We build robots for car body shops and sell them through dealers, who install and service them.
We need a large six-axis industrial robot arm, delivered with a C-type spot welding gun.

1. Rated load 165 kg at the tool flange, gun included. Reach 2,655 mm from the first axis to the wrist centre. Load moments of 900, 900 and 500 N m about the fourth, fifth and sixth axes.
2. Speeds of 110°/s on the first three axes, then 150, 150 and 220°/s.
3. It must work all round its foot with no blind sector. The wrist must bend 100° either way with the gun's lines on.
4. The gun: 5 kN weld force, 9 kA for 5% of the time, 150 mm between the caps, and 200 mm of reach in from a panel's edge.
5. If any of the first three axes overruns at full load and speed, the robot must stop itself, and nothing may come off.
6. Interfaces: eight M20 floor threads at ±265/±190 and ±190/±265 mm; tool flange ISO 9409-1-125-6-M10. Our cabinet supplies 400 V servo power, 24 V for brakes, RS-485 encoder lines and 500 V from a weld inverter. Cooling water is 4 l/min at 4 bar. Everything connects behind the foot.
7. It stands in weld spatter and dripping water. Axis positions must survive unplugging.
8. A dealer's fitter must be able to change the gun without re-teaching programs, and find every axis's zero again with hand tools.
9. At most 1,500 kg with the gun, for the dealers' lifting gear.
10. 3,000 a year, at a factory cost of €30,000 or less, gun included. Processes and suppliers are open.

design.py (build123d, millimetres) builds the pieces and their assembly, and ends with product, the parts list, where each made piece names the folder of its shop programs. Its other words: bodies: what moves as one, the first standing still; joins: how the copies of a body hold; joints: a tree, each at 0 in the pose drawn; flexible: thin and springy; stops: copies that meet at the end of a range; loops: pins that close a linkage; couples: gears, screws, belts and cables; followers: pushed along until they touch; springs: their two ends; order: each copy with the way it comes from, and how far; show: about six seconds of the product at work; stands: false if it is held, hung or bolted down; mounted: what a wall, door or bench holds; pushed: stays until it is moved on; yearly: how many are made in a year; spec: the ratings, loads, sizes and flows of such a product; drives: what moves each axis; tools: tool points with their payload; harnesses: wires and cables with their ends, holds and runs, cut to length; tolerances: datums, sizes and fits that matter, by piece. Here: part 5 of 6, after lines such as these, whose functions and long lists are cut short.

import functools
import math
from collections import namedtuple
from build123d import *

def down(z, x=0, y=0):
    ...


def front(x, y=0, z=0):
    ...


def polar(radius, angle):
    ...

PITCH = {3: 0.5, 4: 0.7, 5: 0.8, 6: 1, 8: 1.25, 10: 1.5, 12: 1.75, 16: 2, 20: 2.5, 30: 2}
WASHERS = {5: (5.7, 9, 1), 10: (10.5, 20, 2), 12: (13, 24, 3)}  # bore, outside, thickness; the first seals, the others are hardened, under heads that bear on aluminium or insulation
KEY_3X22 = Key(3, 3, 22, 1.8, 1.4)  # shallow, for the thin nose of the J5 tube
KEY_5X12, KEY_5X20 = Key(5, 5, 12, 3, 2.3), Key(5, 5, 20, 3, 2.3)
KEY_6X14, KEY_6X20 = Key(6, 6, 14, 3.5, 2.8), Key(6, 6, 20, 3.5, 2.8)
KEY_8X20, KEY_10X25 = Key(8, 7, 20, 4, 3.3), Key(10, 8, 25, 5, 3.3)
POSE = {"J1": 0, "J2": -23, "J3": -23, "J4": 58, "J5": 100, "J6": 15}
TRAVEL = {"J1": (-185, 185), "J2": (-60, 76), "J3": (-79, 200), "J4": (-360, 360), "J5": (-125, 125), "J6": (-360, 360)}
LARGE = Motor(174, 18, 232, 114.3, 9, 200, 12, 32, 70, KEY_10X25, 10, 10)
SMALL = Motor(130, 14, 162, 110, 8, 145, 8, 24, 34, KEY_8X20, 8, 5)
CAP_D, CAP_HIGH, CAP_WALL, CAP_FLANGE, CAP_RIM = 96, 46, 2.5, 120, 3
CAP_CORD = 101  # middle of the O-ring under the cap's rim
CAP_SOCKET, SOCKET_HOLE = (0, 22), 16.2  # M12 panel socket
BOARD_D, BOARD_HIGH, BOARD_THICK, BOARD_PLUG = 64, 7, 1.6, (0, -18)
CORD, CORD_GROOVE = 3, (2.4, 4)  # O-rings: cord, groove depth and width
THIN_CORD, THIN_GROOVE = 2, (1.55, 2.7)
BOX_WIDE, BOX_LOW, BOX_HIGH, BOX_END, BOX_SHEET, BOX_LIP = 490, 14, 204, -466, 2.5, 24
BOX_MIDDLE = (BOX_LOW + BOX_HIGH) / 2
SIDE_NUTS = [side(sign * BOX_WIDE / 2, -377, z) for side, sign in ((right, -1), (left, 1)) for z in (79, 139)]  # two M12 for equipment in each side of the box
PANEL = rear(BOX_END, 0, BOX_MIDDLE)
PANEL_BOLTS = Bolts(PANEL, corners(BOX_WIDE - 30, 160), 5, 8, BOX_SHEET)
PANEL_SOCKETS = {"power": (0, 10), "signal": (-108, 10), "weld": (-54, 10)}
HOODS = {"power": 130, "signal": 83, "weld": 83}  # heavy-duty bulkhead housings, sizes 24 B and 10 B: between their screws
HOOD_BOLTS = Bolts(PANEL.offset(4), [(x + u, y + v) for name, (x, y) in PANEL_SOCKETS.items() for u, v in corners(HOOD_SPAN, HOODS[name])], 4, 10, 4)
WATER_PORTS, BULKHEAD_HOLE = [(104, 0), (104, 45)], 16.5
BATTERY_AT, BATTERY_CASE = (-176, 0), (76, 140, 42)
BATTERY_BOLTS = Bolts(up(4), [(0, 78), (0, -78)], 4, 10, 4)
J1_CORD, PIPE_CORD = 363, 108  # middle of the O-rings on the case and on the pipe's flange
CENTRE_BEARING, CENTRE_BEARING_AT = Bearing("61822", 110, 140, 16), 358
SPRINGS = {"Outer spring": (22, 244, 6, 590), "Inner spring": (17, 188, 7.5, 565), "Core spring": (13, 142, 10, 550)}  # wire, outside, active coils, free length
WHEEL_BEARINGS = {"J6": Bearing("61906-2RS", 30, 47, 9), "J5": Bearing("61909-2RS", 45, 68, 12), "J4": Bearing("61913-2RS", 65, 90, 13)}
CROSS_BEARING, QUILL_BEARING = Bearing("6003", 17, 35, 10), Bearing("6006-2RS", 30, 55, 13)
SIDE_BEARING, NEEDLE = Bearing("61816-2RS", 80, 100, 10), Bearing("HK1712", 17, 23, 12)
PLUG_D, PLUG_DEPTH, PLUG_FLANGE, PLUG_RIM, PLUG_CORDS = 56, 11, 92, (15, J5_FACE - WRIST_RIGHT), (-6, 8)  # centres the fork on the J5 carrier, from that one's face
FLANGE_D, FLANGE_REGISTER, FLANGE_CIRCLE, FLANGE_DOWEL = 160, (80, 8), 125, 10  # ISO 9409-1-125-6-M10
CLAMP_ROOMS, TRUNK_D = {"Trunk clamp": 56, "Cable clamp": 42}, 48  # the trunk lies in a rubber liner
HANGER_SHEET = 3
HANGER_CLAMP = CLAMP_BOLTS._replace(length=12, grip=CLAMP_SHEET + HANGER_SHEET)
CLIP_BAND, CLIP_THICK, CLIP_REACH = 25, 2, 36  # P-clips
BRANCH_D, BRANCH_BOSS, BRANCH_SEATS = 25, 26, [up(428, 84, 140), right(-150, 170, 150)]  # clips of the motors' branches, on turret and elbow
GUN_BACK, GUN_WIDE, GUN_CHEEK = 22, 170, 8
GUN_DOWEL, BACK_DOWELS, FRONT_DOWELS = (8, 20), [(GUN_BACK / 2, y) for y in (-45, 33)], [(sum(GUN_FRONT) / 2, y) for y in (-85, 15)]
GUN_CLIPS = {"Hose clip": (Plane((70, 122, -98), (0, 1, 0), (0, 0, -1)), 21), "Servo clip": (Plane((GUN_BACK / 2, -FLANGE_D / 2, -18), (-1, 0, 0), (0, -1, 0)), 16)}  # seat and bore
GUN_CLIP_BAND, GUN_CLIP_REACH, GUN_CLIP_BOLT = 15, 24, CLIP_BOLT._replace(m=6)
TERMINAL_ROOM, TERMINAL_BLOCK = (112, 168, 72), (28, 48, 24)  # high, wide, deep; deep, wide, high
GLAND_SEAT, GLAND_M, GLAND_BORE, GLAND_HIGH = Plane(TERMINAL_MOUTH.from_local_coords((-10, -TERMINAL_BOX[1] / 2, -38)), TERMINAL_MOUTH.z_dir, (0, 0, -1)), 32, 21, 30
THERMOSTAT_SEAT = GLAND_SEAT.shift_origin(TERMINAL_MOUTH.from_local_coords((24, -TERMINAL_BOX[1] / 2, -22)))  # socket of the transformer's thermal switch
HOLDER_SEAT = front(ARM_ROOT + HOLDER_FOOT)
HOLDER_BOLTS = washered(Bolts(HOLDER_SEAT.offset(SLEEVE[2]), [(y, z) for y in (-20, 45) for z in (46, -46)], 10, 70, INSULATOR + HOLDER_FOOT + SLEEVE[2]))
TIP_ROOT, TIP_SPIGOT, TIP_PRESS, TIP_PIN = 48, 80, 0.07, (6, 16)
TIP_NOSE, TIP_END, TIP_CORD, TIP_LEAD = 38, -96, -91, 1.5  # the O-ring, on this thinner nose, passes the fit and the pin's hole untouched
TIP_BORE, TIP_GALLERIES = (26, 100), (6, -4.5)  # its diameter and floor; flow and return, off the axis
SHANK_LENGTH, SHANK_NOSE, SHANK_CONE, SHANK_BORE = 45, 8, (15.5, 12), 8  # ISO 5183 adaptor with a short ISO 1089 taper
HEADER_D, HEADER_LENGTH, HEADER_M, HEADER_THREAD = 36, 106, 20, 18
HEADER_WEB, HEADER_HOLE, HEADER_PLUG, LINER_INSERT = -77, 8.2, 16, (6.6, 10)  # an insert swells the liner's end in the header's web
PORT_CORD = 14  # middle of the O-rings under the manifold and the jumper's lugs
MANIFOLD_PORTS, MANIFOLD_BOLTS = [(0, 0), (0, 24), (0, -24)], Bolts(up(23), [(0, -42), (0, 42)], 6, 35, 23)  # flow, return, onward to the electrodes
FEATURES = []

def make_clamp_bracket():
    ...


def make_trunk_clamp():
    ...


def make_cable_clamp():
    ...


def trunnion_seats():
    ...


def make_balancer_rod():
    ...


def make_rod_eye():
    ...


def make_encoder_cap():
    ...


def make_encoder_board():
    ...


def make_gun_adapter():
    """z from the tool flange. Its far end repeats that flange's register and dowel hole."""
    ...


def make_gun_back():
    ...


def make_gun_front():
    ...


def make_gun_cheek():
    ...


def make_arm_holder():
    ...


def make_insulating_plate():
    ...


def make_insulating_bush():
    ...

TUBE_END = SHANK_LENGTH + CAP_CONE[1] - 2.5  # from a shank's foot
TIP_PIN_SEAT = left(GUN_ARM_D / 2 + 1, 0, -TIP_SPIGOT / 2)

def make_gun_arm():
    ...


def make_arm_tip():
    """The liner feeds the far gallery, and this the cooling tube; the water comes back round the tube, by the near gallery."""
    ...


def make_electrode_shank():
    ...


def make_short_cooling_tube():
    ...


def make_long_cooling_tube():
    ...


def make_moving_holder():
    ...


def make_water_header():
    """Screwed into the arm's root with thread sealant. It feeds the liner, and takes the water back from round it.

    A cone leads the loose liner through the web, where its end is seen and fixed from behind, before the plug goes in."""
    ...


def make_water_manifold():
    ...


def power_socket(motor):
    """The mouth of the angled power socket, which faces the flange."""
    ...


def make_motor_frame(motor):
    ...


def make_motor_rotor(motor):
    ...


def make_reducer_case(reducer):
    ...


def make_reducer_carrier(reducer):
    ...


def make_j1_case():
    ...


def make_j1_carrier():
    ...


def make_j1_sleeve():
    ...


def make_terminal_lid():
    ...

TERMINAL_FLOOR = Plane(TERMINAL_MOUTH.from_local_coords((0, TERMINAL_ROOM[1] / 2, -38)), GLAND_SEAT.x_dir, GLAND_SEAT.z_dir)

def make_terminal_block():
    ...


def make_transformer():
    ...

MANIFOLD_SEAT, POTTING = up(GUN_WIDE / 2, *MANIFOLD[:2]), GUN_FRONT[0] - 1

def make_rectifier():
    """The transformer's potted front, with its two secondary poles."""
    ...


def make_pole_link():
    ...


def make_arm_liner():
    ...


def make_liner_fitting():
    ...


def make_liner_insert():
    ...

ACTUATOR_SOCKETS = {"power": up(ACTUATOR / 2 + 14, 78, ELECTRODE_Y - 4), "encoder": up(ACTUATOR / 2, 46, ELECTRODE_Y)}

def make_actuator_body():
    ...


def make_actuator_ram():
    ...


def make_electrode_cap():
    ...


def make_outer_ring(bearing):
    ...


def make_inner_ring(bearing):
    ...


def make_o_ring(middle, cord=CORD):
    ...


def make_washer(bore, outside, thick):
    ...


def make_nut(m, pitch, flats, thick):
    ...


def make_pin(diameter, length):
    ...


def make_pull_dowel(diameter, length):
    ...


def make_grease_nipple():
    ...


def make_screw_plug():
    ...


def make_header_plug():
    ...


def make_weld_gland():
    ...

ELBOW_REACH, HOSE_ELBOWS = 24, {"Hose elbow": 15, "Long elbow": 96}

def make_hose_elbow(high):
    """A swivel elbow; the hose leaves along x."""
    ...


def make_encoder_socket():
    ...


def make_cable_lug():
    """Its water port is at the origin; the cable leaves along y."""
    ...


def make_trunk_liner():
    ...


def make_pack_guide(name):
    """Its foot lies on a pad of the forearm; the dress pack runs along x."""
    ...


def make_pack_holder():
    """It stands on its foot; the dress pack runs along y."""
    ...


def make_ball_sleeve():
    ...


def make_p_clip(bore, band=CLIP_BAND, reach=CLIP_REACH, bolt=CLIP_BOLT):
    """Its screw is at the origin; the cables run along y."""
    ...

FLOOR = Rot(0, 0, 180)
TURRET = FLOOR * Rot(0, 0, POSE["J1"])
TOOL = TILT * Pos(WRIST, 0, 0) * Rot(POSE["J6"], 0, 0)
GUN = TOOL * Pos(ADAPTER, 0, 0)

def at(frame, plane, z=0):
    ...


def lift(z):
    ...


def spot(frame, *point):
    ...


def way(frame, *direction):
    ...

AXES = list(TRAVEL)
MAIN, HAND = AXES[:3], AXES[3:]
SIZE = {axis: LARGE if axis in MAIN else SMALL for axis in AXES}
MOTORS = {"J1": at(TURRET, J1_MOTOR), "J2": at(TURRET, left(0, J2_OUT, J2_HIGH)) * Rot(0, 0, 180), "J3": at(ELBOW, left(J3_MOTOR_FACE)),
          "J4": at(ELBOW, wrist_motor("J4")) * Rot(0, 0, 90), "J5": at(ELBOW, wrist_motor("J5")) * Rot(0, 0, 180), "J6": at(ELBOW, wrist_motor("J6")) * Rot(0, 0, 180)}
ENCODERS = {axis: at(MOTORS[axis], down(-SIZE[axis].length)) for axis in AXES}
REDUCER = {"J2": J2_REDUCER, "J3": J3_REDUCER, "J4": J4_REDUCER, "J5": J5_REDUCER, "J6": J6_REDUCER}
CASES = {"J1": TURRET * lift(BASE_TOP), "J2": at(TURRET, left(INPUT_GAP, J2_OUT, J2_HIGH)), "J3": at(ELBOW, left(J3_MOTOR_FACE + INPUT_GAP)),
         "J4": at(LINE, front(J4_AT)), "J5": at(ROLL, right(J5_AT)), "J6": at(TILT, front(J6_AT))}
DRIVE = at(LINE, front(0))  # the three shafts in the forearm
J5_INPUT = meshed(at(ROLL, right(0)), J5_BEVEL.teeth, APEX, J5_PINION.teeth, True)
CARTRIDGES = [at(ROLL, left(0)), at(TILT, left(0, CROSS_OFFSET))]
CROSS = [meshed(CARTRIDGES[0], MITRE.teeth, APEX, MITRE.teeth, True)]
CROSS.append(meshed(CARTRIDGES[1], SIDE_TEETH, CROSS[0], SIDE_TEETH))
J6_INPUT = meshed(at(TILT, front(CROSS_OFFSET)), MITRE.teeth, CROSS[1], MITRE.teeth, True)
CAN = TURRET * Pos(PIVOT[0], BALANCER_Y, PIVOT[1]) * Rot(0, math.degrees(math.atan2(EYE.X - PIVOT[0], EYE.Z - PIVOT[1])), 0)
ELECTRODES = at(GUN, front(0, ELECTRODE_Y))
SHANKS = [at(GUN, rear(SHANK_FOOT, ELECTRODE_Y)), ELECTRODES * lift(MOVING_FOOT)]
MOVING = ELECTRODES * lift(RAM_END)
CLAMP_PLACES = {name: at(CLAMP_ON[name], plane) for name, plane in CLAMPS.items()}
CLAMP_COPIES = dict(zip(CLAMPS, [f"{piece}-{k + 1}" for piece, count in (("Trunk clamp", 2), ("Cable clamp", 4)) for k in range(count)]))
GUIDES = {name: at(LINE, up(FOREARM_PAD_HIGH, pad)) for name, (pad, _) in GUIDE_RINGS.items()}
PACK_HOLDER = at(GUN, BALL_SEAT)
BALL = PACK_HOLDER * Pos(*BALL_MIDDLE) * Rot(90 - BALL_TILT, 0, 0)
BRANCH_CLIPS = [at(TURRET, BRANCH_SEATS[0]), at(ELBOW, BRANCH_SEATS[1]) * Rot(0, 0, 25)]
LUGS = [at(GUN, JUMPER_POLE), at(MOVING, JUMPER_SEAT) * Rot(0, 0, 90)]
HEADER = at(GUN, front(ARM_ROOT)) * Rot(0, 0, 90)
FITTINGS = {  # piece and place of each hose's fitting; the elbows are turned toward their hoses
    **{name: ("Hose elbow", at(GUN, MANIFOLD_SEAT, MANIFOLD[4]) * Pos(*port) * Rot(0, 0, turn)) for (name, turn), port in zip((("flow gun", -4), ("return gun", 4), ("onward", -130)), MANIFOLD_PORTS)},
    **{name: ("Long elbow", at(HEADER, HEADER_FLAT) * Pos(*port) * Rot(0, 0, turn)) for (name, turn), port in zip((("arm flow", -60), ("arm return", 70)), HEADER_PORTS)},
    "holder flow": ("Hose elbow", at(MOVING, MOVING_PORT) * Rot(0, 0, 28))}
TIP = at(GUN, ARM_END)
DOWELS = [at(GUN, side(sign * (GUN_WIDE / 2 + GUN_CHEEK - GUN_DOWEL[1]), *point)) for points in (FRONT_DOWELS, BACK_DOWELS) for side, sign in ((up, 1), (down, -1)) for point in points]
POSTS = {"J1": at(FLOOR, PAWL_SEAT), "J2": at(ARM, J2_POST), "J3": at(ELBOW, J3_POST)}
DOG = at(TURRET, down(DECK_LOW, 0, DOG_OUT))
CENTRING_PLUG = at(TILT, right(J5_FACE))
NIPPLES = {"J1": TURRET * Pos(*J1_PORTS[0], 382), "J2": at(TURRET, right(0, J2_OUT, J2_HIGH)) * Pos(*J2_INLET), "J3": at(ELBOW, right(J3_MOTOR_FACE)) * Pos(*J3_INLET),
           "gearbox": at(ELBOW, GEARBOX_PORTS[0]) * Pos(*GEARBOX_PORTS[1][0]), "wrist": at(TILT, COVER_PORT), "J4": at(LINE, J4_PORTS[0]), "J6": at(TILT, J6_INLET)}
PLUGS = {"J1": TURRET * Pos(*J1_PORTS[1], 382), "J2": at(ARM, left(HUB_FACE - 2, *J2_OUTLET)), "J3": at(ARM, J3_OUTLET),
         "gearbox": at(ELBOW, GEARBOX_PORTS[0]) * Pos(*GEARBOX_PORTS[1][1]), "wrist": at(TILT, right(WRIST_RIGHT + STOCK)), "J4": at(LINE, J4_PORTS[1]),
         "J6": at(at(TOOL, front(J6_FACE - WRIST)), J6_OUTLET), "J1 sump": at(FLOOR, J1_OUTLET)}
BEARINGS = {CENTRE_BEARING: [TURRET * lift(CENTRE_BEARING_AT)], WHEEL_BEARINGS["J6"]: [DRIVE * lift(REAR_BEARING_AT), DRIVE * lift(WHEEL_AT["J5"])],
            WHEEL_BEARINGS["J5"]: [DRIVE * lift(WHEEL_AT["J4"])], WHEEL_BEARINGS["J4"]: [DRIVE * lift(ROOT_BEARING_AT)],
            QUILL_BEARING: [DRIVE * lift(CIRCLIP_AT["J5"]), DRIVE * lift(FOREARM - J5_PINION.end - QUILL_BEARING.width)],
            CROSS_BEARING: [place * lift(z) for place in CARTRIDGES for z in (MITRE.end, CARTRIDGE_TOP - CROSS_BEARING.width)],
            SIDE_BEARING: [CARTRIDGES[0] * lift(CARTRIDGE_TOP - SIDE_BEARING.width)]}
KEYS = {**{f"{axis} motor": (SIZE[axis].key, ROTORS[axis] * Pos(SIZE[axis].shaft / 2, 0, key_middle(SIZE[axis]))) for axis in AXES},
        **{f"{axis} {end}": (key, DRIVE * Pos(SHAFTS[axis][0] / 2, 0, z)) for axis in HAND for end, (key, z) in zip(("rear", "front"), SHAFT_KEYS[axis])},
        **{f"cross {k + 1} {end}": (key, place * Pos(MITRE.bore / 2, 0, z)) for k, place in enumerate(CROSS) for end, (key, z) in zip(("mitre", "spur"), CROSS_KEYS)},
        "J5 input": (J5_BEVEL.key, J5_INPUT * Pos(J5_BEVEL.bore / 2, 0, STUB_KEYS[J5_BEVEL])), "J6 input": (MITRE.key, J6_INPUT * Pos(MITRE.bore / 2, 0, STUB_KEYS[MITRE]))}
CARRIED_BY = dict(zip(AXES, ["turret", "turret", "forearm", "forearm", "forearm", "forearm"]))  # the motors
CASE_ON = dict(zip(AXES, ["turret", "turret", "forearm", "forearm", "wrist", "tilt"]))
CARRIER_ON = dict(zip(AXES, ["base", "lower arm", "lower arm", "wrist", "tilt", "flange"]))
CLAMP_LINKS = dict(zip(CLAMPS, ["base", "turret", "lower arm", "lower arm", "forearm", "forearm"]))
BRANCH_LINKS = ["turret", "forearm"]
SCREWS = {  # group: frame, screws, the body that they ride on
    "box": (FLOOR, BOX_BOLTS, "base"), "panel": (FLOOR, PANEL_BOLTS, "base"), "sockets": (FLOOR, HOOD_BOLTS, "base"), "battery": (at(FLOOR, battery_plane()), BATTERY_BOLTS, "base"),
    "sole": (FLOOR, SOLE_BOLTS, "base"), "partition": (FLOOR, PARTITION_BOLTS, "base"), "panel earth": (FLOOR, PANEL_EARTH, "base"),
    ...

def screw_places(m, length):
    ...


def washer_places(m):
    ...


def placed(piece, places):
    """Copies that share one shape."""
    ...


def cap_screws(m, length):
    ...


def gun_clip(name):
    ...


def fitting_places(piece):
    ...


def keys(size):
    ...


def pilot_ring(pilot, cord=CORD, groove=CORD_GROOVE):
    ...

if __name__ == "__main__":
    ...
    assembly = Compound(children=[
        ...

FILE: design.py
        *placed(make_encoder_board(), [place * lift(BOARD_HIGH) for place in ENCODERS.values()]),  # Encoder board
        *placed(make_encoder_cap(), ENCODERS.values()),  # Encoder cap
        *placed(make_o_ring(CAP_CORD, THIN_CORD), [place * lift(THIN_CORD / 2 - THIN_GROOVE[0]) for place in ENCODERS.values()]),  # Encoder O-ring
        *placed(make_encoder_socket(), [place * Pos(*CAP_SOCKET, CAP_HIGH) for place in ENCODERS.values()]),  # Encoder socket
        *placed(make_nut(16, 1.5, 19, 2.8), [place * Pos(*CAP_SOCKET, CAP_HIGH - CAP_WALL - 2.8) for place in ENCODERS.values()]
                + [at(FLOOR, PANEL, -BOX_SHEET - 2.8) * Pos(*point) for point in WATER_PORTS]),  # Lock nut
        *placed(make_outer_ring(CENTRE_BEARING), BEARINGS[CENTRE_BEARING]),  # Bearing 61822 outer
        *placed(make_inner_ring(CENTRE_BEARING), BEARINGS[CENTRE_BEARING]),  # Bearing 61822 inner
        *placed(make_outer_ring(WHEEL_BEARINGS["J6"]), BEARINGS[WHEEL_BEARINGS["J6"]]),  # Bearing 61906 outer
        *placed(make_inner_ring(WHEEL_BEARINGS["J6"]), BEARINGS[WHEEL_BEARINGS["J6"]]),  # Bearing 61906 inner
        *placed(make_outer_ring(WHEEL_BEARINGS["J5"]), BEARINGS[WHEEL_BEARINGS["J5"]]),  # Bearing 61909 outer
        *placed(make_inner_ring(WHEEL_BEARINGS["J5"]), BEARINGS[WHEEL_BEARINGS["J5"]]),  # Bearing 61909 inner
        *placed(make_outer_ring(WHEEL_BEARINGS["J4"]), BEARINGS[WHEEL_BEARINGS["J4"]]),  # Bearing 61913 outer
        *placed(make_inner_ring(WHEEL_BEARINGS["J4"]), BEARINGS[WHEEL_BEARINGS["J4"]]),  # Bearing 61913 inner
        *placed(make_outer_ring(QUILL_BEARING), BEARINGS[QUILL_BEARING]),  # Bearing 6006 outer
        *placed(make_inner_ring(QUILL_BEARING), BEARINGS[QUILL_BEARING]),  # Bearing 6006 inner
        *placed(make_outer_ring(CROSS_BEARING), BEARINGS[CROSS_BEARING]),  # Bearing 6003 outer
        *placed(make_inner_ring(CROSS_BEARING), BEARINGS[CROSS_BEARING]),  # Bearing 6003 inner
        *placed(make_outer_ring(SIDE_BEARING), BEARINGS[SIDE_BEARING]),  # Bearing 61816 outer
        *placed(make_inner_ring(SIDE_BEARING), BEARINGS[SIDE_BEARING]),  # Bearing 61816 inner
        *keys(KEY_3X22),  # Key 3x22
        *keys(KEY_5X12),  # Key 5x12
        *keys(KEY_5X20),  # Key 5x20
        *keys(KEY_6X14),  # Key 6x14
        *keys(KEY_6X20),  # Key 6x20
        *keys(KEY_8X20),  # Key 8x20
        *keys(KEY_10X25),  # Key 10x25
        *placed(make_grease_nipple(), NIPPLES.values()),  # Grease nipple
        *placed(make_screw_plug(), PLUGS.values()),  # Grease plug
        *placed(make_trunk_clamp(), list(CLAMP_PLACES.values())[:2]),  # Trunk clamp
        *placed(make_trunk_liner(), list(CLAMP_PLACES.values())[:2]),  # Trunk liner
        FLOOR * make_clamp_bracket(),  # Clamp bracket-1
        *placed(make_nut(6, PITCH[6], 10, 5.2), [CLAMP_PLACES["base"] * Pos(*point, -HANGER_SHEET - 5.2) for point in HANGER_CLAMP.points]),  # Clamp nut
        *placed(make_cable_clamp(), list(CLAMP_PLACES.values())[2:]),  # Cable clamp
        PACK_HOLDER * make_pack_holder(),  # Pack holder-1
        BALL * make_ball_sleeve(),  # Ball sleeve-1
        GUIDES["Rear guide"] * make_pack_guide("Rear guide"),  # Rear guide-1
        GUIDES["Wrist guide"] * make_pack_guide("Wrist guide"),  # Wrist guide-1
        *placed(make_p_clip(BRANCH_D), BRANCH_CLIPS),  # Branch clip
        gun_clip("Hose clip"),  # Hose clip-1
        gun_clip("Servo clip"),  # Servo clip-1
        *placed(make_pin(FLANGE_DOWEL, 20), [at(frame, front(-10, 0, -FLANGE_CIRCLE / 2)) for frame in (TOOL, GUN)]),  # Tool dowel
        at(TOOL, front(0)) * make_gun_adapter(),  # Gun adapter-1
        GUN * make_gun_back(),  # Gun back-1
        GUN * make_gun_front(),  # Gun front-1
        *placed(make_gun_cheek(), [GUN * lift(GUN_WIDE / 2), GUN * lift(-GUN_WIDE / 2 - GUN_CHEEK)]),  # Gun cheek
        *placed(make_pull_dowel(*GUN_DOWEL), DOWELS),  # Gun dowel
        GUN * make_transformer(),  # Transformer-1
        GUN * make_rectifier(),  # Rectifier-1
        GUN * make_terminal_block(),  # Terminal block-1
        GUN * make_terminal_lid(),  # Terminal lid-1
        at(GUN, GLAND_SEAT) * make_weld_gland(),  # Weld gland-1
        at(GUN, THERMOSTAT_SEAT) * make_encoder_socket(),  # Thermostat socket-1
        at(GUN, MANIFOLD_SEAT) * make_water_manifold(),  # Water manifold-1
        *placed(make_o_ring(PORT_CORD), [place * lift(CORD_GROOVE[0] / 2) for place in (*(at(GUN, MANIFOLD_SEAT) * Pos(*port) for port in MANIFOLD_PORTS), *LUGS)]),  # Water O-ring
        *placed(make_hose_elbow(HOSE_ELBOWS["Hose elbow"]), fitting_places("Hose elbow")),  # Hose elbow
        *placed(make_hose_elbow(HOSE_ELBOWS["Long elbow"]), fitting_places("Long elbow")),  # Long elbow
        GUN * make_actuator_body(),  # Gun actuator-1
        ELECTRODES * make_actuator_ram(),  # Gun ram-1
        MOVING * make_moving_holder(),  # Moving holder-1
        *placed(make_cable_lug(), LUGS),  # Cable lug
        GUN * make_arm_holder(),  # Arm holder-1
        GUN * make_insulating_plate(),  # Insulating plate-1
        *placed(make_insulating_bush(), [at(GUN, HOLDER_SEAT) * Pos(*point) for point in HOLDER_BOLTS.points]),  # Insulating bush
        GUN * make_pole_link(),  # Pole link-1
        HEADER * make_water_header(),  # Water header-1
        GUN * make_arm_liner(),  # Arm liner-1
        at(TIP, down(TIP_BORE[1], TIP_GALLERIES[0])) * make_liner_fitting(),  # Liner fitting-1
        HEADER * lift(HEADER_WEB) * make_liner_insert(),  # Liner insert-1
        at(HEADER, down(-HEADER_LENGTH)) * make_header_plug(),  # Header plug-1
        GUN * make_gun_arm(),  # Gun arm-1
        TIP * make_arm_tip(),  # Arm tip-1
        TIP * lift(TIP_CORD) * pilot_ring(TIP_NOSE),  # Tip O-ring-1
        at(TIP, TIP_PIN_SEAT, -TIP_PIN[1] - 0.5) * make_pull_dowel(*TIP_PIN),  # Tip pin-1
        SHANKS[0] * lift(TUBE_END) * make_short_cooling_tube(),  # Short cooling tube-1
        SHANKS[1] * lift(TUBE_END) * make_long_cooling_tube(),  # Long cooling tube-1
        *placed(make_electrode_shank(), SHANKS),  # Electrode shank
        *placed(make_electrode_cap(), [place * lift(SHANK_LENGTH) for place in SHANKS]),  # Electrode cap
        *placed(make_washer(*WASHERS[5]), [place for _, place in washer_places(5)]),  # Washer M5
        *placed(make_washer(*WASHERS[10]), [place for _, place in washer_places(10)]),  # Washer M10
        *placed(make_washer(*WASHERS[12]), [place for _, place in washer_places(12)]),  # Washer M12
        *cap_screws(3, 8),  # Screw M3x8
        *cap_screws(3, 12),  # Screw M3x12
        *cap_screws(4, 10),  # Screw M4x10
        *cap_screws(5, 8),  # Screw M5x8
        *cap_screws(5, 12),  # Screw M5x12
        *cap_screws(5, 16),  # Screw M5x16
        *cap_screws(5, 25),  # Screw M5x25
        *cap_screws(6, 12),  # Screw M6x12
        *cap_screws(6, 16),  # Screw M6x16
        *cap_screws(6, 20),  # Screw M6x20
        *cap_screws(6, 35),  # Screw M6x35
        *cap_screws(8, 12),  # Screw M8x12
        *cap_screws(8, 20),  # Screw M8x20
        *cap_screws(8, 25),  # Screw M8x25
        *cap_screws(8, 30),  # Screw M8x30
        *cap_screws(8, 40),  # Screw M8x40
        *cap_screws(10, 16),  # Screw M10x16
        *cap_screws(10, 25),  # Screw M10x25
        *cap_screws(10, 30),  # Screw M10x30
        *cap_screws(10, 40),  # Screw M10x40
        *cap_screws(10, 70),  # Screw M10x70
        *cap_screws(10, 90),  # Screw M10x90
        *cap_screws(12, 30),  # Screw M12x30

        *cap_screws(12, 35),  # Screw M12x35
        *cap_screws(12, 40),  # Screw M12x40
        *cap_screws(12, 60),  # Screw M12x60
        *cap_screws(12, 70),  # Screw M12x70
        *cap_screws(16, 55),  # Screw M16x55
        *cap_screws(16, 120),  # Screw M16x120
    ])


# ================================================================ the product
YELLOW, BLACK = "#f5dc0a paint", "#17181a paint"
GEAR_STEEL, IRON, ALUMINIUM = "case-hardening steel 16MnCr5", "ductile iron", "aluminium 6061-T6"
SCREWED = {"Balancer rod": make_balancer_rod, "Rod eye": make_rod_eye, "Water header": make_water_header, "Gun arm": make_gun_arm, "Arm tip": make_arm_tip}
MOTOR_NAME = {LARGE: "Large motor", SMALL: "Wrist motor"}


def made(material, finish, *names):
    planned = lambda name: {"threads": threads_of(SCREWED[name])} if name in SCREWED and __name__ == "__main__" else {}
    return {name: {"folder": name.lower().replace(" ", "_"), "material": material, "finish": finish, **planned(name)} for name in names}


def threads_of(make, *sizes):
    FEATURES.clear()
    make(*sizes)
    inside = [{"male": False, "d": f["m"], "pitch": f["pitch"], "from": spot(f["plane"].location, *p, 0), "to": spot(f["plane"].location, *p, -f["depth"])}
              for f in FEATURES if f["kind"] == "tap" for p in f["points"]]
    return inside + [{"male": True, "d": f["m"], "pitch": f["pitch"], "from": [0, 0, f["end"]], "to": [0, 0, f["tip"]]} for f in FEATURES if f["kind"] == "thread"]


def bought(name, finish, grams, *maker, material="steel"):
    return {"bought": name, "material": material, "finish": finish, "grams": grams, **({"threads": threads_of(*maker)} if maker and __name__ == "__main__" else {})}


def o_ring(bore, rubber="NBR", cord=CORD):
    return bought(f"O-ring {round(bore)} x {cord}, {rubber}", "black rubber", math.ceil(bore * cord ** 2 / 315), material=f"rubber {rubber}")


def motor_pieces(motor, name, grams):
    parts = {"frame": (BLACK, make_motor_frame, motor), "stator": ("copper",), "rotor": ("ground steel", make_motor_rotor, motor), "brake": ("blackened steel",), "bearing": ("ground steel",)}
    return {f"{MOTOR_NAME[motor]} {part}": bought(name, finish, mass, *maker) for (part, (finish, *maker)), mass in zip(parts.items(), grams)}


def reducer_pieces(axis, name, grams):
    case, carrier = ((make_j1_case,), (make_j1_carrier,)) if axis == "J1" else ((make_reducer_case, REDUCER[axis]), (make_reducer_carrier, REDUCER[axis]))
    bore, cord = (J1_CORD - CORD, PIPE_CORD) if axis == "J1" else (REDUCER[axis].pilot - 2 * CORD_GROOVE[0], REDUCER[axis].cord or PLUG_D - 2 * CORD_GROOVE[0] + CORD)
    return {f"{axis} reducer case": bought(name, "blackened steel", grams[0], *case), f"{axis} reducer carrier": bought(name, "blackened steel", grams[1], *carrier),
            f"{axis} reducer input": bought(name, "ground steel", grams[2], *[make_j1_sleeve] * (axis == "J1")), f"{axis} main bearing": bought(name, "ground steel", grams[3]),
            f"{axis} O-ring": o_ring(bore), f"{axis} carrier O-ring": o_ring(cord - CORD)}


def ring_name(bearing, side):
    return f"Bearing {bearing.code.split('-')[0]} {side}"


def copies(piece, *numbers):
    return [f"{piece}-{n}" for n in numbers]


def screws(group):
    bolts = SCREWS[group][1]
    return copies(f"Screw M{bolts.m}x{bolts.length}", *(k + 1 for k, (name, _) in enumerate(screw_places(bolts.m, bolts.length)) if name == group))


def washers(group):
    m = SCREWS[group][1].m
    return copies(f"Washer M{m}", *(k + 1 for k, (name, _) in enumerate(washer_places(m)) if name == group))


def fitting(name):
    piece = FITTINGS[name][0]
    return f"{piece}-{[n for n in FITTINGS if FITTINGS[n][0] == piece].index(name) + 1}"


def hose_mouth(name):
    piece, place = FITTINGS[name]
    return at(place, front(ELBOW_REACH, 0, HOSE_ELBOWS[piece]))


def key_of(name):
    key = KEYS[name][0]
    return f"Key {key.width}x{key.length}-{[n for n in KEYS if KEYS[n][0] == key].index(name) + 1}"


def motor_part(axis, part):
    return f"{MOTOR_NAME[SIZE[axis]]} {part}-{AXES.index(axis) % 3 + 1}"


def motor_fixed(axis):
    first = 2 * (AXES.index(axis) % 3) + 1
    return [motor_part(axis, part) for part in ("frame", "stator", "brake")] + copies(f"{MOTOR_NAME[SIZE[axis]]} bearing", first, first + 1)


def per_axis(piece, axis):
    return f"{piece}-{AXES.index(axis) + 1}"


def motor_gear(axis):
    return f"{axis} reducer input-1" if axis in ("J2", "J3") else f"{axis} pinion-1"


def reducer_parts(axis):
    return [f"{axis} reducer case-1", *copies(f"{axis} main bearing", 1, 2), f"{axis} reducer carrier-1"] + [f"{axis} reducer input-1"] * (axis not in ("J2", "J3"))


RINGS = [  # bearing, copy, then body and seat of its outer ring and of its inner ring
    (CENTRE_BEARING, 1, "turret", "Turret-1", "J1 input", "Centre gear-1"), (WHEEL_BEARINGS["J6"], 1, "forearm", "Elbow housing-1", "J6 shaft", "J6 gear-1"),
    (WHEEL_BEARINGS["J6"], 2, "J5 shaft", "J5 gear-1", "J6 shaft", "J6 gear-1"), (WHEEL_BEARINGS["J5"], 1, "J4 shaft", "J4 gear-1", "J5 shaft", "J5 gear-1"),
    (WHEEL_BEARINGS["J4"], 1, "forearm", "Forearm-1", "J4 shaft", "J4 gear-1"), (SIDE_BEARING, 1, "tilt", "Tilting housing-1", "wrist", "Cartridge-1"),
    *[(QUILL_BEARING, n, "wrist", "Quill-1", "J5 shaft", "J5 shaft-1") for n in (1, 2)],
    *[(CROSS_BEARING, 2 * k - n, link, f"Cartridge-{k}", f"cross shaft {k}", f"Cross shaft-{k}") for k, link in ((1, "wrist"), (2, "tilt")) for n in (1, 0)]]


# The wrist's drives pass through the axes before their own, and turn with these too: each has one hinge, whose turn is a sum.
COUPLED = {"J5 rotor": {"J4": "Wrist motor bearing-3"}, "J6 rotor": {"J4": "Wrist motor bearing-6", "J5": "Wrist motor bearing-5"}, "J6 shaft": {"J5": "Needle cage-1"}}


def bodies():
    riders = {
        "base": ["Base-1"],
        "J1 stop": ["Stop pawl-1"],
        "turret": ["Turret-1", "Pipe seal-1", "Stop dog-1", "Trunk liner-2", *copies("Trunnion pin", 1, 2), *copies("Grease nipple", 1, 2), "Grease plug-1"],
        "lower arm": ["Lower arm-1", "Rod pin-1", "Stop post-1", "Stop buffer-1", *copies("Grease plug", 2, 3)],
        "forearm": ["Elbow housing-1", "Sleeve bracket-1", "Elbow post-1", "Elbow buffer-1", "Forearm-1", "Gearbox O-ring-1", "J4 seal-1", *copies("Grease nipple", 3, 4, 6), *copies("Grease plug", 4, 6), "Rear guide-1", "Wrist guide-1"],
        "wrist": ["Wrist body-1", "Quill-1", "Cartridge-1", "Cartridge O-ring-1"],
        "tilt": ["Tilting housing-1", "Cartridge-2", "Wrist gasket-1", "Wrist cover-1", "Centring plug-1", "J5 carrier O-ring-2", "Side seal-1", *copies("Grease nipple", 5, 7), "Grease plug-5"],
        "flange": ["Tool flange-1", *copies("Tool dowel", 1, 2), "Gun adapter-1", "Gun back-1", "Gun front-1", *copies("Gun cheek", 1, 2), "Transformer-1", "Rectifier-1", "Water manifold-1", "Thermostat socket-1",
                   *copies("Hose elbow", 1, 2, 3), *copies("Long elbow", 1, 2), *copies("Water O-ring", 1, 2, 3, 4), "Pack holder-1", "Ball sleeve-1", "Hose clip-1", "Servo clip-1", "Cable lug-1", "Gun actuator-1",
                   "Insulating plate-1", *copies("Insulating bush", 1, 2, 3, 4), "Pole link-1", "Arm holder-1", "Water header-1", "Gun arm-1", "Arm liner-1",
                   "Arm tip-1", "Tip O-ring-1", "Tip pin-1", "Short cooling tube-1", "Electrode shank-1", "Electrode cap-1", "Liner fitting-1", "Liner insert-1", "Header plug-1",
                   "Terminal block-1", "Terminal lid-1", "Weld gland-1", "Grease plug-7", *copies("Gun dowel", *range(1, len(DOWELS) + 1))],
        "electrode": ["Gun ram-1", "Moving holder-1", "Cable lug-2", "Water O-ring-5", fitting("holder flow"), "Long cooling tube-1", "Electrode shank-2", "Electrode cap-2"],
        "balancer": ["Balancer can-1", "Front plate-1", "Guide bush-1", *copies("Rod bush", 1, 2), "Rod wiper-1", "Rear cover-1", *(f"{name}-1" for name in SPRINGS), *copies("Trunnion bush", 1, 2)],
        "balancer rod": ["Balancer rod-1", "Rod eye-1", "Eye bush-1", "Spring disc-1", "Rod nut-1"],
        "J1 input": ["J1 reducer input-1", "Centre gear-1"],
        "J4 shaft": ["J4 shaft-1", "J4 gear-1", "J4 reducer input-1", "Tube O-ring-1", "Tube seal-1", key_of("J4 rear"), key_of("J4 front")],
        "J5 shaft": ["J5 shaft-1", "J5 gear-1", "J5 bevel pinion-1", "Shim 30-1", "Circlip-1", *copies("Needle cup", 1, 2), "Needle cage-2", "Needle seal-1", "Thrust washer-1", "Thrust race-1", key_of("J5 rear"), key_of("J5 front")],
        "J6 shaft": ["J6 shaft-1", "J6 gear-1", "Mitre gear-1", "J6 circlip-1", "Thrust cage-1", key_of("J6 rear"), key_of("J6 front")],
        "J5 input": ["J5 reducer input-1", "J5 bevel gear-1", "Shim 25-1", key_of("J5 input")],
        "J6 input": ["J6 reducer input-1", "Mitre gear-4", "Shim 17-3", key_of("J6 input")],
        **{f"cross shaft {k}": [f"Cross shaft-{k}", f"Side gear-{k}", f"Gear washer-{k}", f"Mitre gear-{k + 1}", f"Shim 17-{k}", key_of(f"cross {k} mitre"), key_of(f"cross {k} spur")] for k in (1, 2)},
        **{f"{axis} rotor": [motor_part(axis, "rotor"), motor_gear(axis), key_of(f"{axis} motor"), per_axis("Magnet holder", axis), per_axis("Encoder magnet", axis)] for axis in AXES}}
    for axis in AXES:
        riders[CARRIED_BY[axis]] += [*motor_fixed(axis), motor_part(axis, "O-ring"), *(per_axis(piece, axis) for piece in ("Encoder board", "Encoder O-ring", "Encoder cap", "Encoder socket", "Lock nut"))]
        riders[CASE_ON[axis]] += [*reducer_parts(axis)[:3], f"{axis} O-ring-1"]
        riders[CARRIER_ON[axis]] += [f"{axis} reducer carrier-1", f"{axis} carrier O-ring-1"]
    for bearing, n, outer, _, inner, _ in RINGS:
        riders[outer].append(f"{ring_name(bearing, 'outer')}-{n}")
        riders[inner].append(f"{ring_name(bearing, 'inner')}-{n}")
    for k, link in enumerate(BRANCH_LINKS):
        riders[link].append(f"Branch clip-{k + 1}")
    for name, link in CLAMP_LINKS.items():
        riders[link].append(CLAMP_COPIES[name])
    for group, (_, _, link) in SCREWS.items():
        riders[link] += screws(group) + washers(group)
    shares = {f"{name} with {axis}": [bearing] for name, axes in COUPLED.items() for axis, bearing in axes.items()}
    return {body: [copy for copy in on_it if [copy] not in shares.values()] for body, on_it in riders.items()} | shares


def hinge(name, carrier, place, moves=None):
    travel = {"range": [end - POSE[name] for end in TRAVEL[name]]} if name in TRAVEL else {}
    return {"name": name, "type": "hinge", "on": carrier, "moves": moves or name, "at": spot(place), "axis": way(place), **travel}


def summed(name, carrier, place):
    """A shaft's hinge; where it also turns with an axis that its drive passes through, that share of its turn is a hinge of its own."""
    shares = [*(f"{name} with {axis}" for axis in COUPLED.get(name, ())), name]
    return [hinge(share, before, place) for before, share in zip([carrier, *shares], shares)]


def couple(follower, drive, ratio, *between, **more):
    return {"follows": follower, "drive": drive, "ratio": ratio, "between": list(between), **more}


# ---------------------------------------------------------------- order of assembly
def put(names, frame=None, travel=60, *direction):
    step = {"put": [names] if isinstance(names, str) else names}
    return {**step, "from": way(frame, *direction), "travel": travel} if frame is not None else step


def behind(names, frame, travel=60):
    return put(names, frame, travel, 0, 0, -1)


def screwed(name):
    frame, bolts, _ = SCREWS[name]
    return put(screws(name), at(frame, bolts.plane), bolts.length + 30)


def washed(name):
    frame, bolts, _ = SCREWS[name]
    return put(washers(name), at(frame, bolts.plane))


def screwed_from_the_side(name, over):
    """Screws that are brought in beside the arm, and then driven straight."""
    frame, bolts, _ = SCREWS[name]
    seat = at(frame, bolts.plane)
    return [{"put": [copy], "path": [[round((bolts.length + over) * v, 3) for v in way(seat)], [round(200 * v, 3) for v in way(seat, *point, 0)]]}
            for names in (washers(name), screws(name)) for copy, point in zip(names, bolts.points)]


def keyed(name):
    return put(key_of(name), KEYS[name][1], 20, 1, 0, 0)


def both_rings(bearing, n=1):
    return [f"{ring_name(bearing, side)}-{n}" for side in ("outer", "inner")]


def group(name, *steps):
    return {"group": name, "steps": list(steps)}


def motor_steps(axis):
    back, shaft = ENCODERS[axis], MOTORS[axis]
    return [group(f"{axis} cap", put(per_axis("Encoder cap", axis)), put(per_axis("Encoder socket", axis), back, 30), behind(per_axis("Lock nut", axis), back)),
            group(f"{axis} motor", put([*motor_fixed(axis), motor_part(axis, "rotor")]), put(per_axis("Magnet holder", axis), back, 30), put(per_axis("Encoder magnet", axis), back, 20),
                  put(per_axis("Encoder board", axis), back, 30), screwed(f"{axis} board"), put(per_axis("Encoder O-ring", axis), back), put(f"@{axis} cap", back), screwed(f"{axis} cap"),
                  put(motor_part(axis, "O-ring"), shaft, 90), keyed(f"{axis} motor"), put(motor_gear(axis), shaft), screwed(f"{axis} gear")),
            behind(f"@{axis} motor", shaft, 180), screwed(f"{axis} motor")]


def reducer_group(axis, *first):
    sealed = [put(f"{axis} carrier O-ring-1", CASES[axis], 20)] if REDUCER[axis].cord else []
    return group(f"{axis} reducer", put(reducer_parts(axis)), behind(f"{axis} O-ring-1", CASES[axis], 90), *sealed, *first)


def reducer_steps(axis, *first):
    return [reducer_group(axis, *first), put(f"@{axis} reducer", CASES[axis], 120), screwed(f"{axis} case")]


def cartridge_steps(k):
    """All that is pressed is pressed on the bench, with the shaft's end backed up."""
    place = CARTRIDGES[k - 1]
    sealed, under_heads = ([behind("Cartridge O-ring-1", place)], [washed("cartridge 1")]) if k == 1 else ([], [])
    return [group(f"cartridge {k}", put(f"Cross shaft-{k}"), behind(both_rings(CROSS_BEARING, 2 * k - 1), place), put(f"Cartridge-{k}", place, 100), put(both_rings(CROSS_BEARING, 2 * k), place), *sealed,
                  behind(f"Shim 17-{k}", place), keyed(f"cross {k} mitre"), behind(f"Mitre gear-{k + 1}", place),
                  {"put": [key_of(f"cross {k} spur")], "path": [[round(4 * v, 3) for v in way(CROSS[k - 1], 1, 0, 0)], [round(40 * v, 3) for v in way(place)]]}),
            put(f"@cartridge {k}", place, 120), *under_heads, screwed(f"cartridge {k}")]


def side_gear_steps(k):
    return [put(f"Side gear-{k}", CROSS[k - 1]), put(f"Gear washer-{k}", CROSS[k - 1]), screwed(f"side gear {k}")]


LINERS = {"base": "Trunk liner-1", "turret": "Trunk liner-2"}


def clamp_steps(*names):
    for name in names:
        yield from (put(copy, CLAMP_PLACES[name]) for copy in (LINERS.get(name), CLAMP_COPIES[name]) if copy)
        yield screwed(f"{name} clamp")


def cheek_steps(joint, dowel):
    return [put(copies("Gun dowel", dowel, dowel + 1), GUN), behind(copies("Gun dowel", dowel + 2, dowel + 3), GUN), screwed(f"cheek 1 {joint}"), screwed(f"cheek 2 {joint}")]


def post_steps(axis, post, *riders):
    return [group(f"{axis} stop", put(post), *(behind(rider, POSTS[axis], 160) for rider in riders)), put(f"@{axis} stop", POSTS[axis], 160)]


BOX_NUTS = [f"Clinch nut M5-{k + 1}" for k in range(len(PANEL_BOLTS.points))]
PARTITION_NUTS, EARTH_NUT = copies("Clinch nut M5", 5, 6), "Clinch nut M5-7"
PANEL_NUTS = [f"Clinch nut M4-{k + 1}" for k in range(len(HOOD_BOLTS.points + BATTERY_BOLTS.points))]


def assembly_order():
    panel, nose = at(FLOOR, PANEL), at(GUN, front(0))
    return [
        put("Base-1"), *post_steps("J1", "Pawl post-1", "Stop pawl-1", "Pawl washer-1"), put("Sump O-ring-1", FLOOR),
        group("J1 reducer", put(reducer_parts("J1")), behind("J1 carrier O-ring-1", FLOOR), behind("Cable pipe-1", FLOOR, 250), screwed("pipe")),
        put("@J1 reducer", FLOOR), screwed("J1 carrier"), put("J1 O-ring-1", FLOOR, 130), put("Centre gear-1", FLOOR, 100), screwed("centre gear"), put(both_rings(CENTRE_BEARING), FLOOR),
        group("turret", put("Turret-1"), behind("Pipe seal-1", FLOOR, 120), put("Stop dog-1", DOG, 100)), put("@turret", FLOOR, 150), screwed("J1 case"),
        {"put": ["Pipe bush-1"], "path": [[0, 0, 60], [round(180 * v, 3) for v in way(TURRET, 0, 1, 0)], [0, 0, 500]]}, *motor_steps("J1"),
        *reducer_steps("J2"),
        group("lower arm", put("Lower arm-1"), *post_steps("J2", "Stop post-1", "Stop buffer-1")), put("@lower arm", CASES["J2"], 85), screwed("J2 carrier"), *motor_steps("J2"),
        group("elbow", put("Elbow housing-1"), *reducer_steps("J3"), *post_steps("J3", "Elbow post-1", "Elbow buffer-1")), behind("@elbow", CASES["J3"], 100), screwed("J3 carrier"), *motor_steps("J3"),
        group("J6 wheel", put("J6 gear-1"), behind(both_rings(WHEEL_BEARINGS["J6"]), DRIVE), put(both_rings(WHEEL_BEARINGS["J6"], 2), DRIVE)), put("@J6 wheel", DRIVE, 110),
        *[step for axis in ("J5", "J4") for step in (group(f"{axis} wheel", put(f"{axis} gear-1"), put(both_rings(WHEEL_BEARINGS[axis]), DRIVE)), put(f"@{axis} wheel", DRIVE, 80))],
        put("Gearbox O-ring-1", DRIVE), put("Forearm-1", DRIVE), *screwed_from_the_side("forearm", 35), put("Sleeve bracket-1", DRIVE), screwed("sleeve bracket"),
        group("J4 shaft", put("J4 shaft-1"), put("J4 seal-1", DRIVE, 100), put("Tube O-ring-1", DRIVE), keyed("J4 rear"), keyed("J4 front")), put("@J4 shaft", DRIVE, 800),
        group("J6 shaft", put("J6 shaft-1"), put("J6 circlip-1", DRIVE)),
        group("quill", put("J5 shaft-1"), put("Needle seal-1", DRIVE, 100), put(["Needle cup-2", "Needle cage-2"], DRIVE, 100), put(both_rings(QUILL_BEARING, 2), DRIVE), put("Shim 30-1", DRIVE),
              keyed("J5 front"), put("J5 bevel pinion-1", DRIVE), behind("Quill-1", DRIVE, 1050), behind(both_rings(QUILL_BEARING), DRIVE, 900), behind("Circlip-1", DRIVE, 900),
              put("@J6 shaft", DRIVE, 1120), put("Thrust washer-1", DRIVE), put(["Needle cup-1", "Needle cage-1"], DRIVE),
              put("Thrust race-1", DRIVE), put("Thrust cage-1", DRIVE), keyed("J6 front"), put("Mitre gear-1", DRIVE)),
        group("tilting housing", put("Tilting housing-1"), *reducer_steps("J6", behind("Shim 17-3", J6_INPUT), keyed("J6 input"), behind("Mitre gear-4", J6_INPUT))),
        group("centring plug", put("Centring plug-1"), behind("J5 carrier O-ring-2", CENTRING_PLUG), behind("J5 carrier O-ring-1", CENTRING_PLUG)),
        group("wrist", put("Wrist body-1"), behind("@quill", DRIVE, 240), screwed("quill"),
              reducer_group("J4", put("Tube seal-1", DRIVE)), behind("@J4 reducer", DRIVE, 920), screwed("J4 carrier"), keyed("J5 rear"), keyed("J6 rear"),
              *reducer_steps("J5", behind("Shim 25-1", J5_INPUT), keyed("J5 input"), behind("J5 bevel gear-1", J5_INPUT)),
              put("@tilting housing", CASES["J6"], 260), put("@centring plug", CENTRING_PLUG), screwed("centring plug"), screwed("J5 carrier"),
              *cartridge_steps(1), put(both_rings(SIDE_BEARING), CARTRIDGES[0]), put("Side seal-1", CARTRIDGES[0]), *cartridge_steps(2),
              *side_gear_steps(1), *side_gear_steps(2), put("Wrist gasket-1", CARTRIDGES[0]), put("Wrist cover-1", CARTRIDGES[0]), screwed("cover"),
              put("Tool flange-1", nose), screwed("J6 carrier")),
        put("@wrist", DRIVE, 920), *screwed_from_the_side("J4 case", 5),  # J4 is turned on for each, so that the driver passes between the fork's cheeks
        *[step for axis in HAND[::-1] for step in motor_steps(axis)],
        *[put(f"{piece}-{k + 1}", place, 20) for piece, places in (("Grease nipple", NIPPLES), ("Grease plug", PLUGS)) for k, place in enumerate(places.values())],
        put("Tool dowel-1", nose), put("Gun adapter-1", nose), put("Tool dowel-2", nose), put("Gun back-1", nose), washed("gun"), screwed("gun"),
        # The liner is pushed into the open tip, tugged and tried for flow. Its free end then leads the way through the arm.
        group("arm tip", put("Arm tip-1"), behind("Tip O-ring-1", TIP), put("Short cooling tube-1", SHANKS[0]), behind("Liner fitting-1", TIP, 220), behind("Arm liner-1", TIP, 220),
              put("Electrode shank-1", SHANKS[0], 80), put("Electrode cap-1", SHANKS[0], 30)),
        group("gun arm", put("@arm tip"), behind("Gun arm-1", TIP, 200), put("Tip pin-1", GUN),
              behind("Water header-1", HEADER, 120), behind("Liner insert-1", HEADER), behind("Header plug-1", HEADER)),
        group("gun", put("Gun front-1"), behind(["Gun actuator-1", "Gun ram-1"], nose, 200), screwed("actuator"),
              put("Moving holder-1", nose), put("Long cooling tube-1", nose, 130), put("Electrode shank-2", nose, 80), put("Electrode cap-2", nose, 30),
              put("Insulating plate-1", nose), put("Arm holder-1", nose), put(copies("Insulating bush", 1, 2, 3, 4), nose, 100), washed("holder"), screwed("holder"),
              behind(["Transformer-1", "Rectifier-1", "Terminal block-1"], nose), behind(["Weld gland-1", "Thermostat socket-1"], GUN), put("Pole link-1", nose, 120), screwed("link 1"), screwed("link 2"),
              put("Water O-ring-4", LUGS[0]), put("Cable lug-1", LUGS[0], 120), screwed("pole"), put("Water O-ring-5", LUGS[1]), put("Cable lug-2", LUGS[1]), screwed("jumper"),
              put("@gun arm", nose, 200), screwed("arm grip"),
              put(copies("Water O-ring", 1, 2, 3), GUN), put("Water manifold-1", GUN), screwed("manifold"),
              put("Gun cheek-1", GUN), behind("Gun cheek-2", GUN), *cheek_steps("frame", 1),
              *(put(fitting(name), place, 110) for name, (_, place) in FITTINGS.items())),
        put("@gun", nose), *cheek_steps("back", 5),
        group("box", put("Connector box-1"), *[{"put": [nut], "path": [[20 * v for v in way(panel, 0, 0, -1)], [200 * v for v in way(panel, 0, y, 0)]]} for nut, (_, y) in zip(BOX_NUTS, PANEL_BOLTS.points)],
              *[behind(f"Equipment nut-{k + 1}", at(FLOOR, seat)) for k, seat in enumerate(SIDE_NUTS)], put("Box seal-1", FLOOR), behind("Box seal-2", FLOOR)),
        put("@box", panel), screwed("box"), *map(screwed, ("turret earth", "arm earth", "elbow earth", "earth")),
        # Here the harness is drawn in from the base. Its clamps, clips and guides are closed round it afterwards.
        put(LINERS["turret"], FLOOR), put(CLAMP_COPIES["turret"], FLOOR), {"put": screws("turret clamp"), "path": [[0, 0, 85], [round(500 * v, 3) for v in way(TURRET, -1, 0, 0)]]},
        *clamp_steps("shoulder", "arm", "elbow", "motors"),
        *[step for k, place in enumerate(BRANCH_CLIPS) for step in (put(f"Branch clip-{k + 1}", place, 30), screwed(f"Branch clip-{k + 1}"))],
        *[step for name, place in GUIDES.items() for step in (put(f"{name}-1", place, 30), screwed(name))],
        put(["Pack holder-1", "Ball sleeve-1"], PACK_HOLDER, 30), screwed("pack holder"),
        *[step for name, (seat, _) in GUN_CLIPS.items() for step in (put(f"{name}-1", at(GUN, seat), 30), screwed(name))],
        put("Terminal lid-1", nose, 30), screwed("terminal lid"),
        group("base clamp", put("Clamp bracket-1"), *clamp_steps("base"), put(copies("Clamp nut", 1, 2), FLOOR)), put("@base clamp", panel, 260), screwed("clamp bracket"),
        group("rod", put("Rod eye-1"), put("Eye bush-1", CAN, 60, 0, 1, 0), behind("Balancer rod-1", CAN)),
        group("can", put("Balancer can-1"), put("Trunnion bush-1", CAN, 40, 0, -1, 0), put("Trunnion bush-2", CAN, 40, 0, 1, 0)),
        group("guide", put("Guide bush-1"), behind("Rod bush-1", CAN), put("Rod bush-2", CAN), put("Rod wiper-1", CAN)),
        # A press holds the disc down while the nut goes on. The eye then bears the springs on the guide's nose, until the can's floor and its jacking screws take them.
        group("balancer", put("Front plate-1"), put("@guide", CAN, 120), screwed("guide"), put("@rod", CAN, 580), *(behind(f"{name}-1", CAN, 490) for name in reversed(SPRINGS)),
              behind("Spring disc-1", CAN, 100), behind("Rod nut-1", CAN), behind("@can", CAN, 500), screwed("front plate")),
        {"put": ["@balancer"], "path": [[round(40 * v, 3) for v in way(CAN, 0, 0, -1)], [round(500 * v, 3) for v in way(CAN, -1, 0, -1)]]},
        *[step for k, seat in enumerate(trunnion_seats()) for step in (put(f"Trunnion pin-{k + 1}", at(TURRET, seat), 90), screwed(f"trunnion {k + 1}"))],
        put("Rod pin-1", CASES["J2"], 140), screwed("rod pin"), behind("Rear cover-1", CAN), screwed("rear cover"),
        group("partition", put("Partition-1"), behind(PARTITION_NUTS, panel, 180), behind("Partition seal-1", panel, 180)),
        group("panel", put("Connector panel-1"), put(EARTH_NUT, panel), screwed("panel earth"), behind("@partition", panel, 180), screwed("partition"),
              behind(PANEL_NUTS, panel, 180), put([f"{name.capitalize()} socket-1" for name in HOODS], panel), screwed("sockets"), put(copies("Bulkhead fitting", 1, 2), panel),
              behind(copies("Lock nut", 7, 8), panel), put(["Battery case-1", "Battery lid-1", *copies("Backup cell", 1, 2, 3, 4)], panel), screwed("battery"), screwed("battery lid")),
        put("@panel", panel, 180), screwed("panel"), behind("Sole cover-1", FLOOR), screwed("sole")]


# The controller's cabinet is left out. It feeds the three sockets of the base's panel, and its stop circuit cuts the drives and drops the brakes.
#   Motor phases, 400 V from its servo amplifiers: 14 A for each of J1 to J3, 7 A for each of J4 to J6, 5 A for the gun; one cable a motor, to an M23 plug.
#   Brakes, 24 V from its brake outputs, 1 A each: two cores of the same cable.
#   Encoders, 5 V from its servo card, 0.1 A each, read over RS-485: one screened cable a motor, to an M12 plug. 6 V from the battery case keep their count.
#   Welding transformer, 500 V from the weld inverter, 180 A while it welds, which heats as 40 A without end do: two double-insulated cables and an earth,
#   through a gland to the terminals under its lid. Its cooling water comes and goes by two hoses, and its thermal switch stops the inverter by a 24 V loop, through an M12 plug.
#   The weld supply's earth is bonded to the base by 25 mm2, and from there to the turret, the lower arm and the elbow by 16 mm2.
#   Its secondary, 9 kA while it welds, heats as 2000 A do: 3 A/mm2 in the laminated link, and 13 in the water-cooled jumper, whose 300 W warm the water by 1 K.
CABLES = {LARGE: ("6x4 robot cable, grey", 12.5, 14), SMALL: ("6x1.5 robot cable, grey", 9.5, 7)}  # four cores of this size and two of 0.75 for the brake
ENCODER_CORES = {"+5V": "brown", "GND": "blue", "A": "white", "B": "black", "VBAT": "grey"}
BACKUP = {"VBAT": ("red", -162), "GND": ("black", -132)}  # colour, place of the splice from which the cells reach every encoder's contact, with the controller unplugged too
BONDS = [("base bond", "turret earth"), ("turret bond", "arm earth"), ("arm bond", "elbow earth")]


def led(frame, *points):
    return [spot(frame, *point) for point in points]


def end(copy, by, place, **more):
    return {"on": copy, "by": by, "at": spot(place), "out": way(place), "row": way(place, 1, 0, 0), **more}


def earth_ring(group, k, *out):
    frame, bolts, _ = SCREWS[group]
    stud = at(frame, bolts.plane) * Pos(*bolts.points[k])
    return {"on": screws(group)[k], "by": f"ring M{bolts.m}", "at": spot(stud), "out": way(frame, *out), "row": way(stud)}


def hose_end(name):
    return end(fitting(name), "fitting", hose_mouth(name))


def arm_ends():
    inward = lambda point, depth: at(FLOOR, PANEL, -depth) * Pos(*point) * Rot(180, 0, 90)
    ends = {name: end("Connector panel-1", f"heavy-duty {pins}", inward(point, BOX_SHEET + 2), drawn=f"{name.capitalize()} socket-1", amps=amps, keyed="coding pins")
            for (name, point), (pins, amps) in zip(PANEL_SOCKETS.items(), ((46, 16), (42, 10), (4, 100)))}
    ends |= {"earth": earth_ring("earth", 0, 0, 1, 0), "weld earth": earth_ring("earth", 2, 0, -1, 0), "base bond": earth_ring("earth", 3, 0, -1, 0.5),
             "turret earth": earth_ring("turret earth", 0, 0, 1, 0), "turret bond": earth_ring("turret earth", 1, 0, -1, 0),
             "arm earth": earth_ring("arm earth", 0, -1, 0, -1), "arm bond": earth_ring("arm earth", 1, 0.4, 0, 1), "elbow earth": earth_ring("elbow earth", 0, 0, -1, 0)}
    for net, (_, y) in BACKUP.items():
        ends[f"{net} splice"] = {"by": "splice", "at": spot(FLOOR, -400, y, BOX_MIDDLE), "along": way(FLOOR, 0, 1, 0)}
    for axis in AXES:
        socket = ENCODERS[axis] * Pos(*CAP_SOCKET, CAP_HIGH + 12) * Rot(0, 0, -90)
        ends[f"{axis} power"] = end(motor_part(axis, "frame"), "M23 6", at(MOTORS[axis], power_socket(SIZE[axis])), keyed="length of the branch")
        ends[f"{axis} encoder"] = end(per_axis("Encoder socket", axis), "M12 5", socket, exit=way(socket, 0, 1, 0), keyed="length of the branch")
    for k, line in enumerate(("flow", "return")):
        ends[f"{line} inlet"] = end(f"Bulkhead fitting-{k + 1}", "fitting", inward(WATER_PORTS[k], 20))
        ends[f"{line} gun"] = hose_end(f"{line} gun")
    return ends | {"battery": end("Battery case-1", "lead", inward(BATTERY_AT, 0), pitch=3), "transformer": end("Terminal block-1", "screw", at(GUN, TERMINAL_FLOOR, TERMINAL_BLOCK[2]) * Rot(0, 0, 90), pitch=16),
                   "thermostat": end("Thermostat socket-1", "M12 5", at(GUN, THERMOSTAT_SEAT, 12), exit=way(GUN, 0, 1, 0), keyed="length of the branch"),
                   **{f"gun {name}": end("Gun actuator-1", by, at(GUN, mouth) * Rot(0, 0, turn - 90), exit=way(GUN, *polar(1, turn), 0)) for (name, mouth), by, turn in zip(ACTUATOR_SOCKETS.items(), ("M23 6", "M12 5"), (220, 180))}}


def arm_holds():
    hold = lambda copy, place, x, z, closed: {"by": copy, "at": spot(place, x, 0, z), "along": way(place, 0, 1, 0), "after": screws(closed)[0]}
    gland = at(GUN, GLAND_SEAT, GLAND_HIGH / 2)
    return {**{name: hold(LINERS.get(name, copy), CLAMP_PLACES[name], 0, CLAMP_ROOMS[copy[:-2]] / 2, f"{name} clamp") for name, copy in CLAMP_COPIES.items()},
            **{f"branch {k + 1}": hold(f"Branch clip-{k + 1}", place, CLIP_REACH, BRANCH_D / 2 + CLIP_THICK, f"Branch clip-{k + 1}") for k, place in enumerate(BRANCH_CLIPS)},
            "gun": {"by": "Ball sleeve-1", "at": spot(BALL), "along": way(BALL), "after": screws("pack holder")[0]},
            "gland": {"by": "Weld gland-1", "at": spot(gland), "along": way(gland)},
            **{name.lower(): hold(f"{name}-1", at(GUN, seat), GUN_CLIP_REACH, bore / 2 + CLIP_THICK, name) for name, (seat, bore) in GUN_CLIPS.items()}}
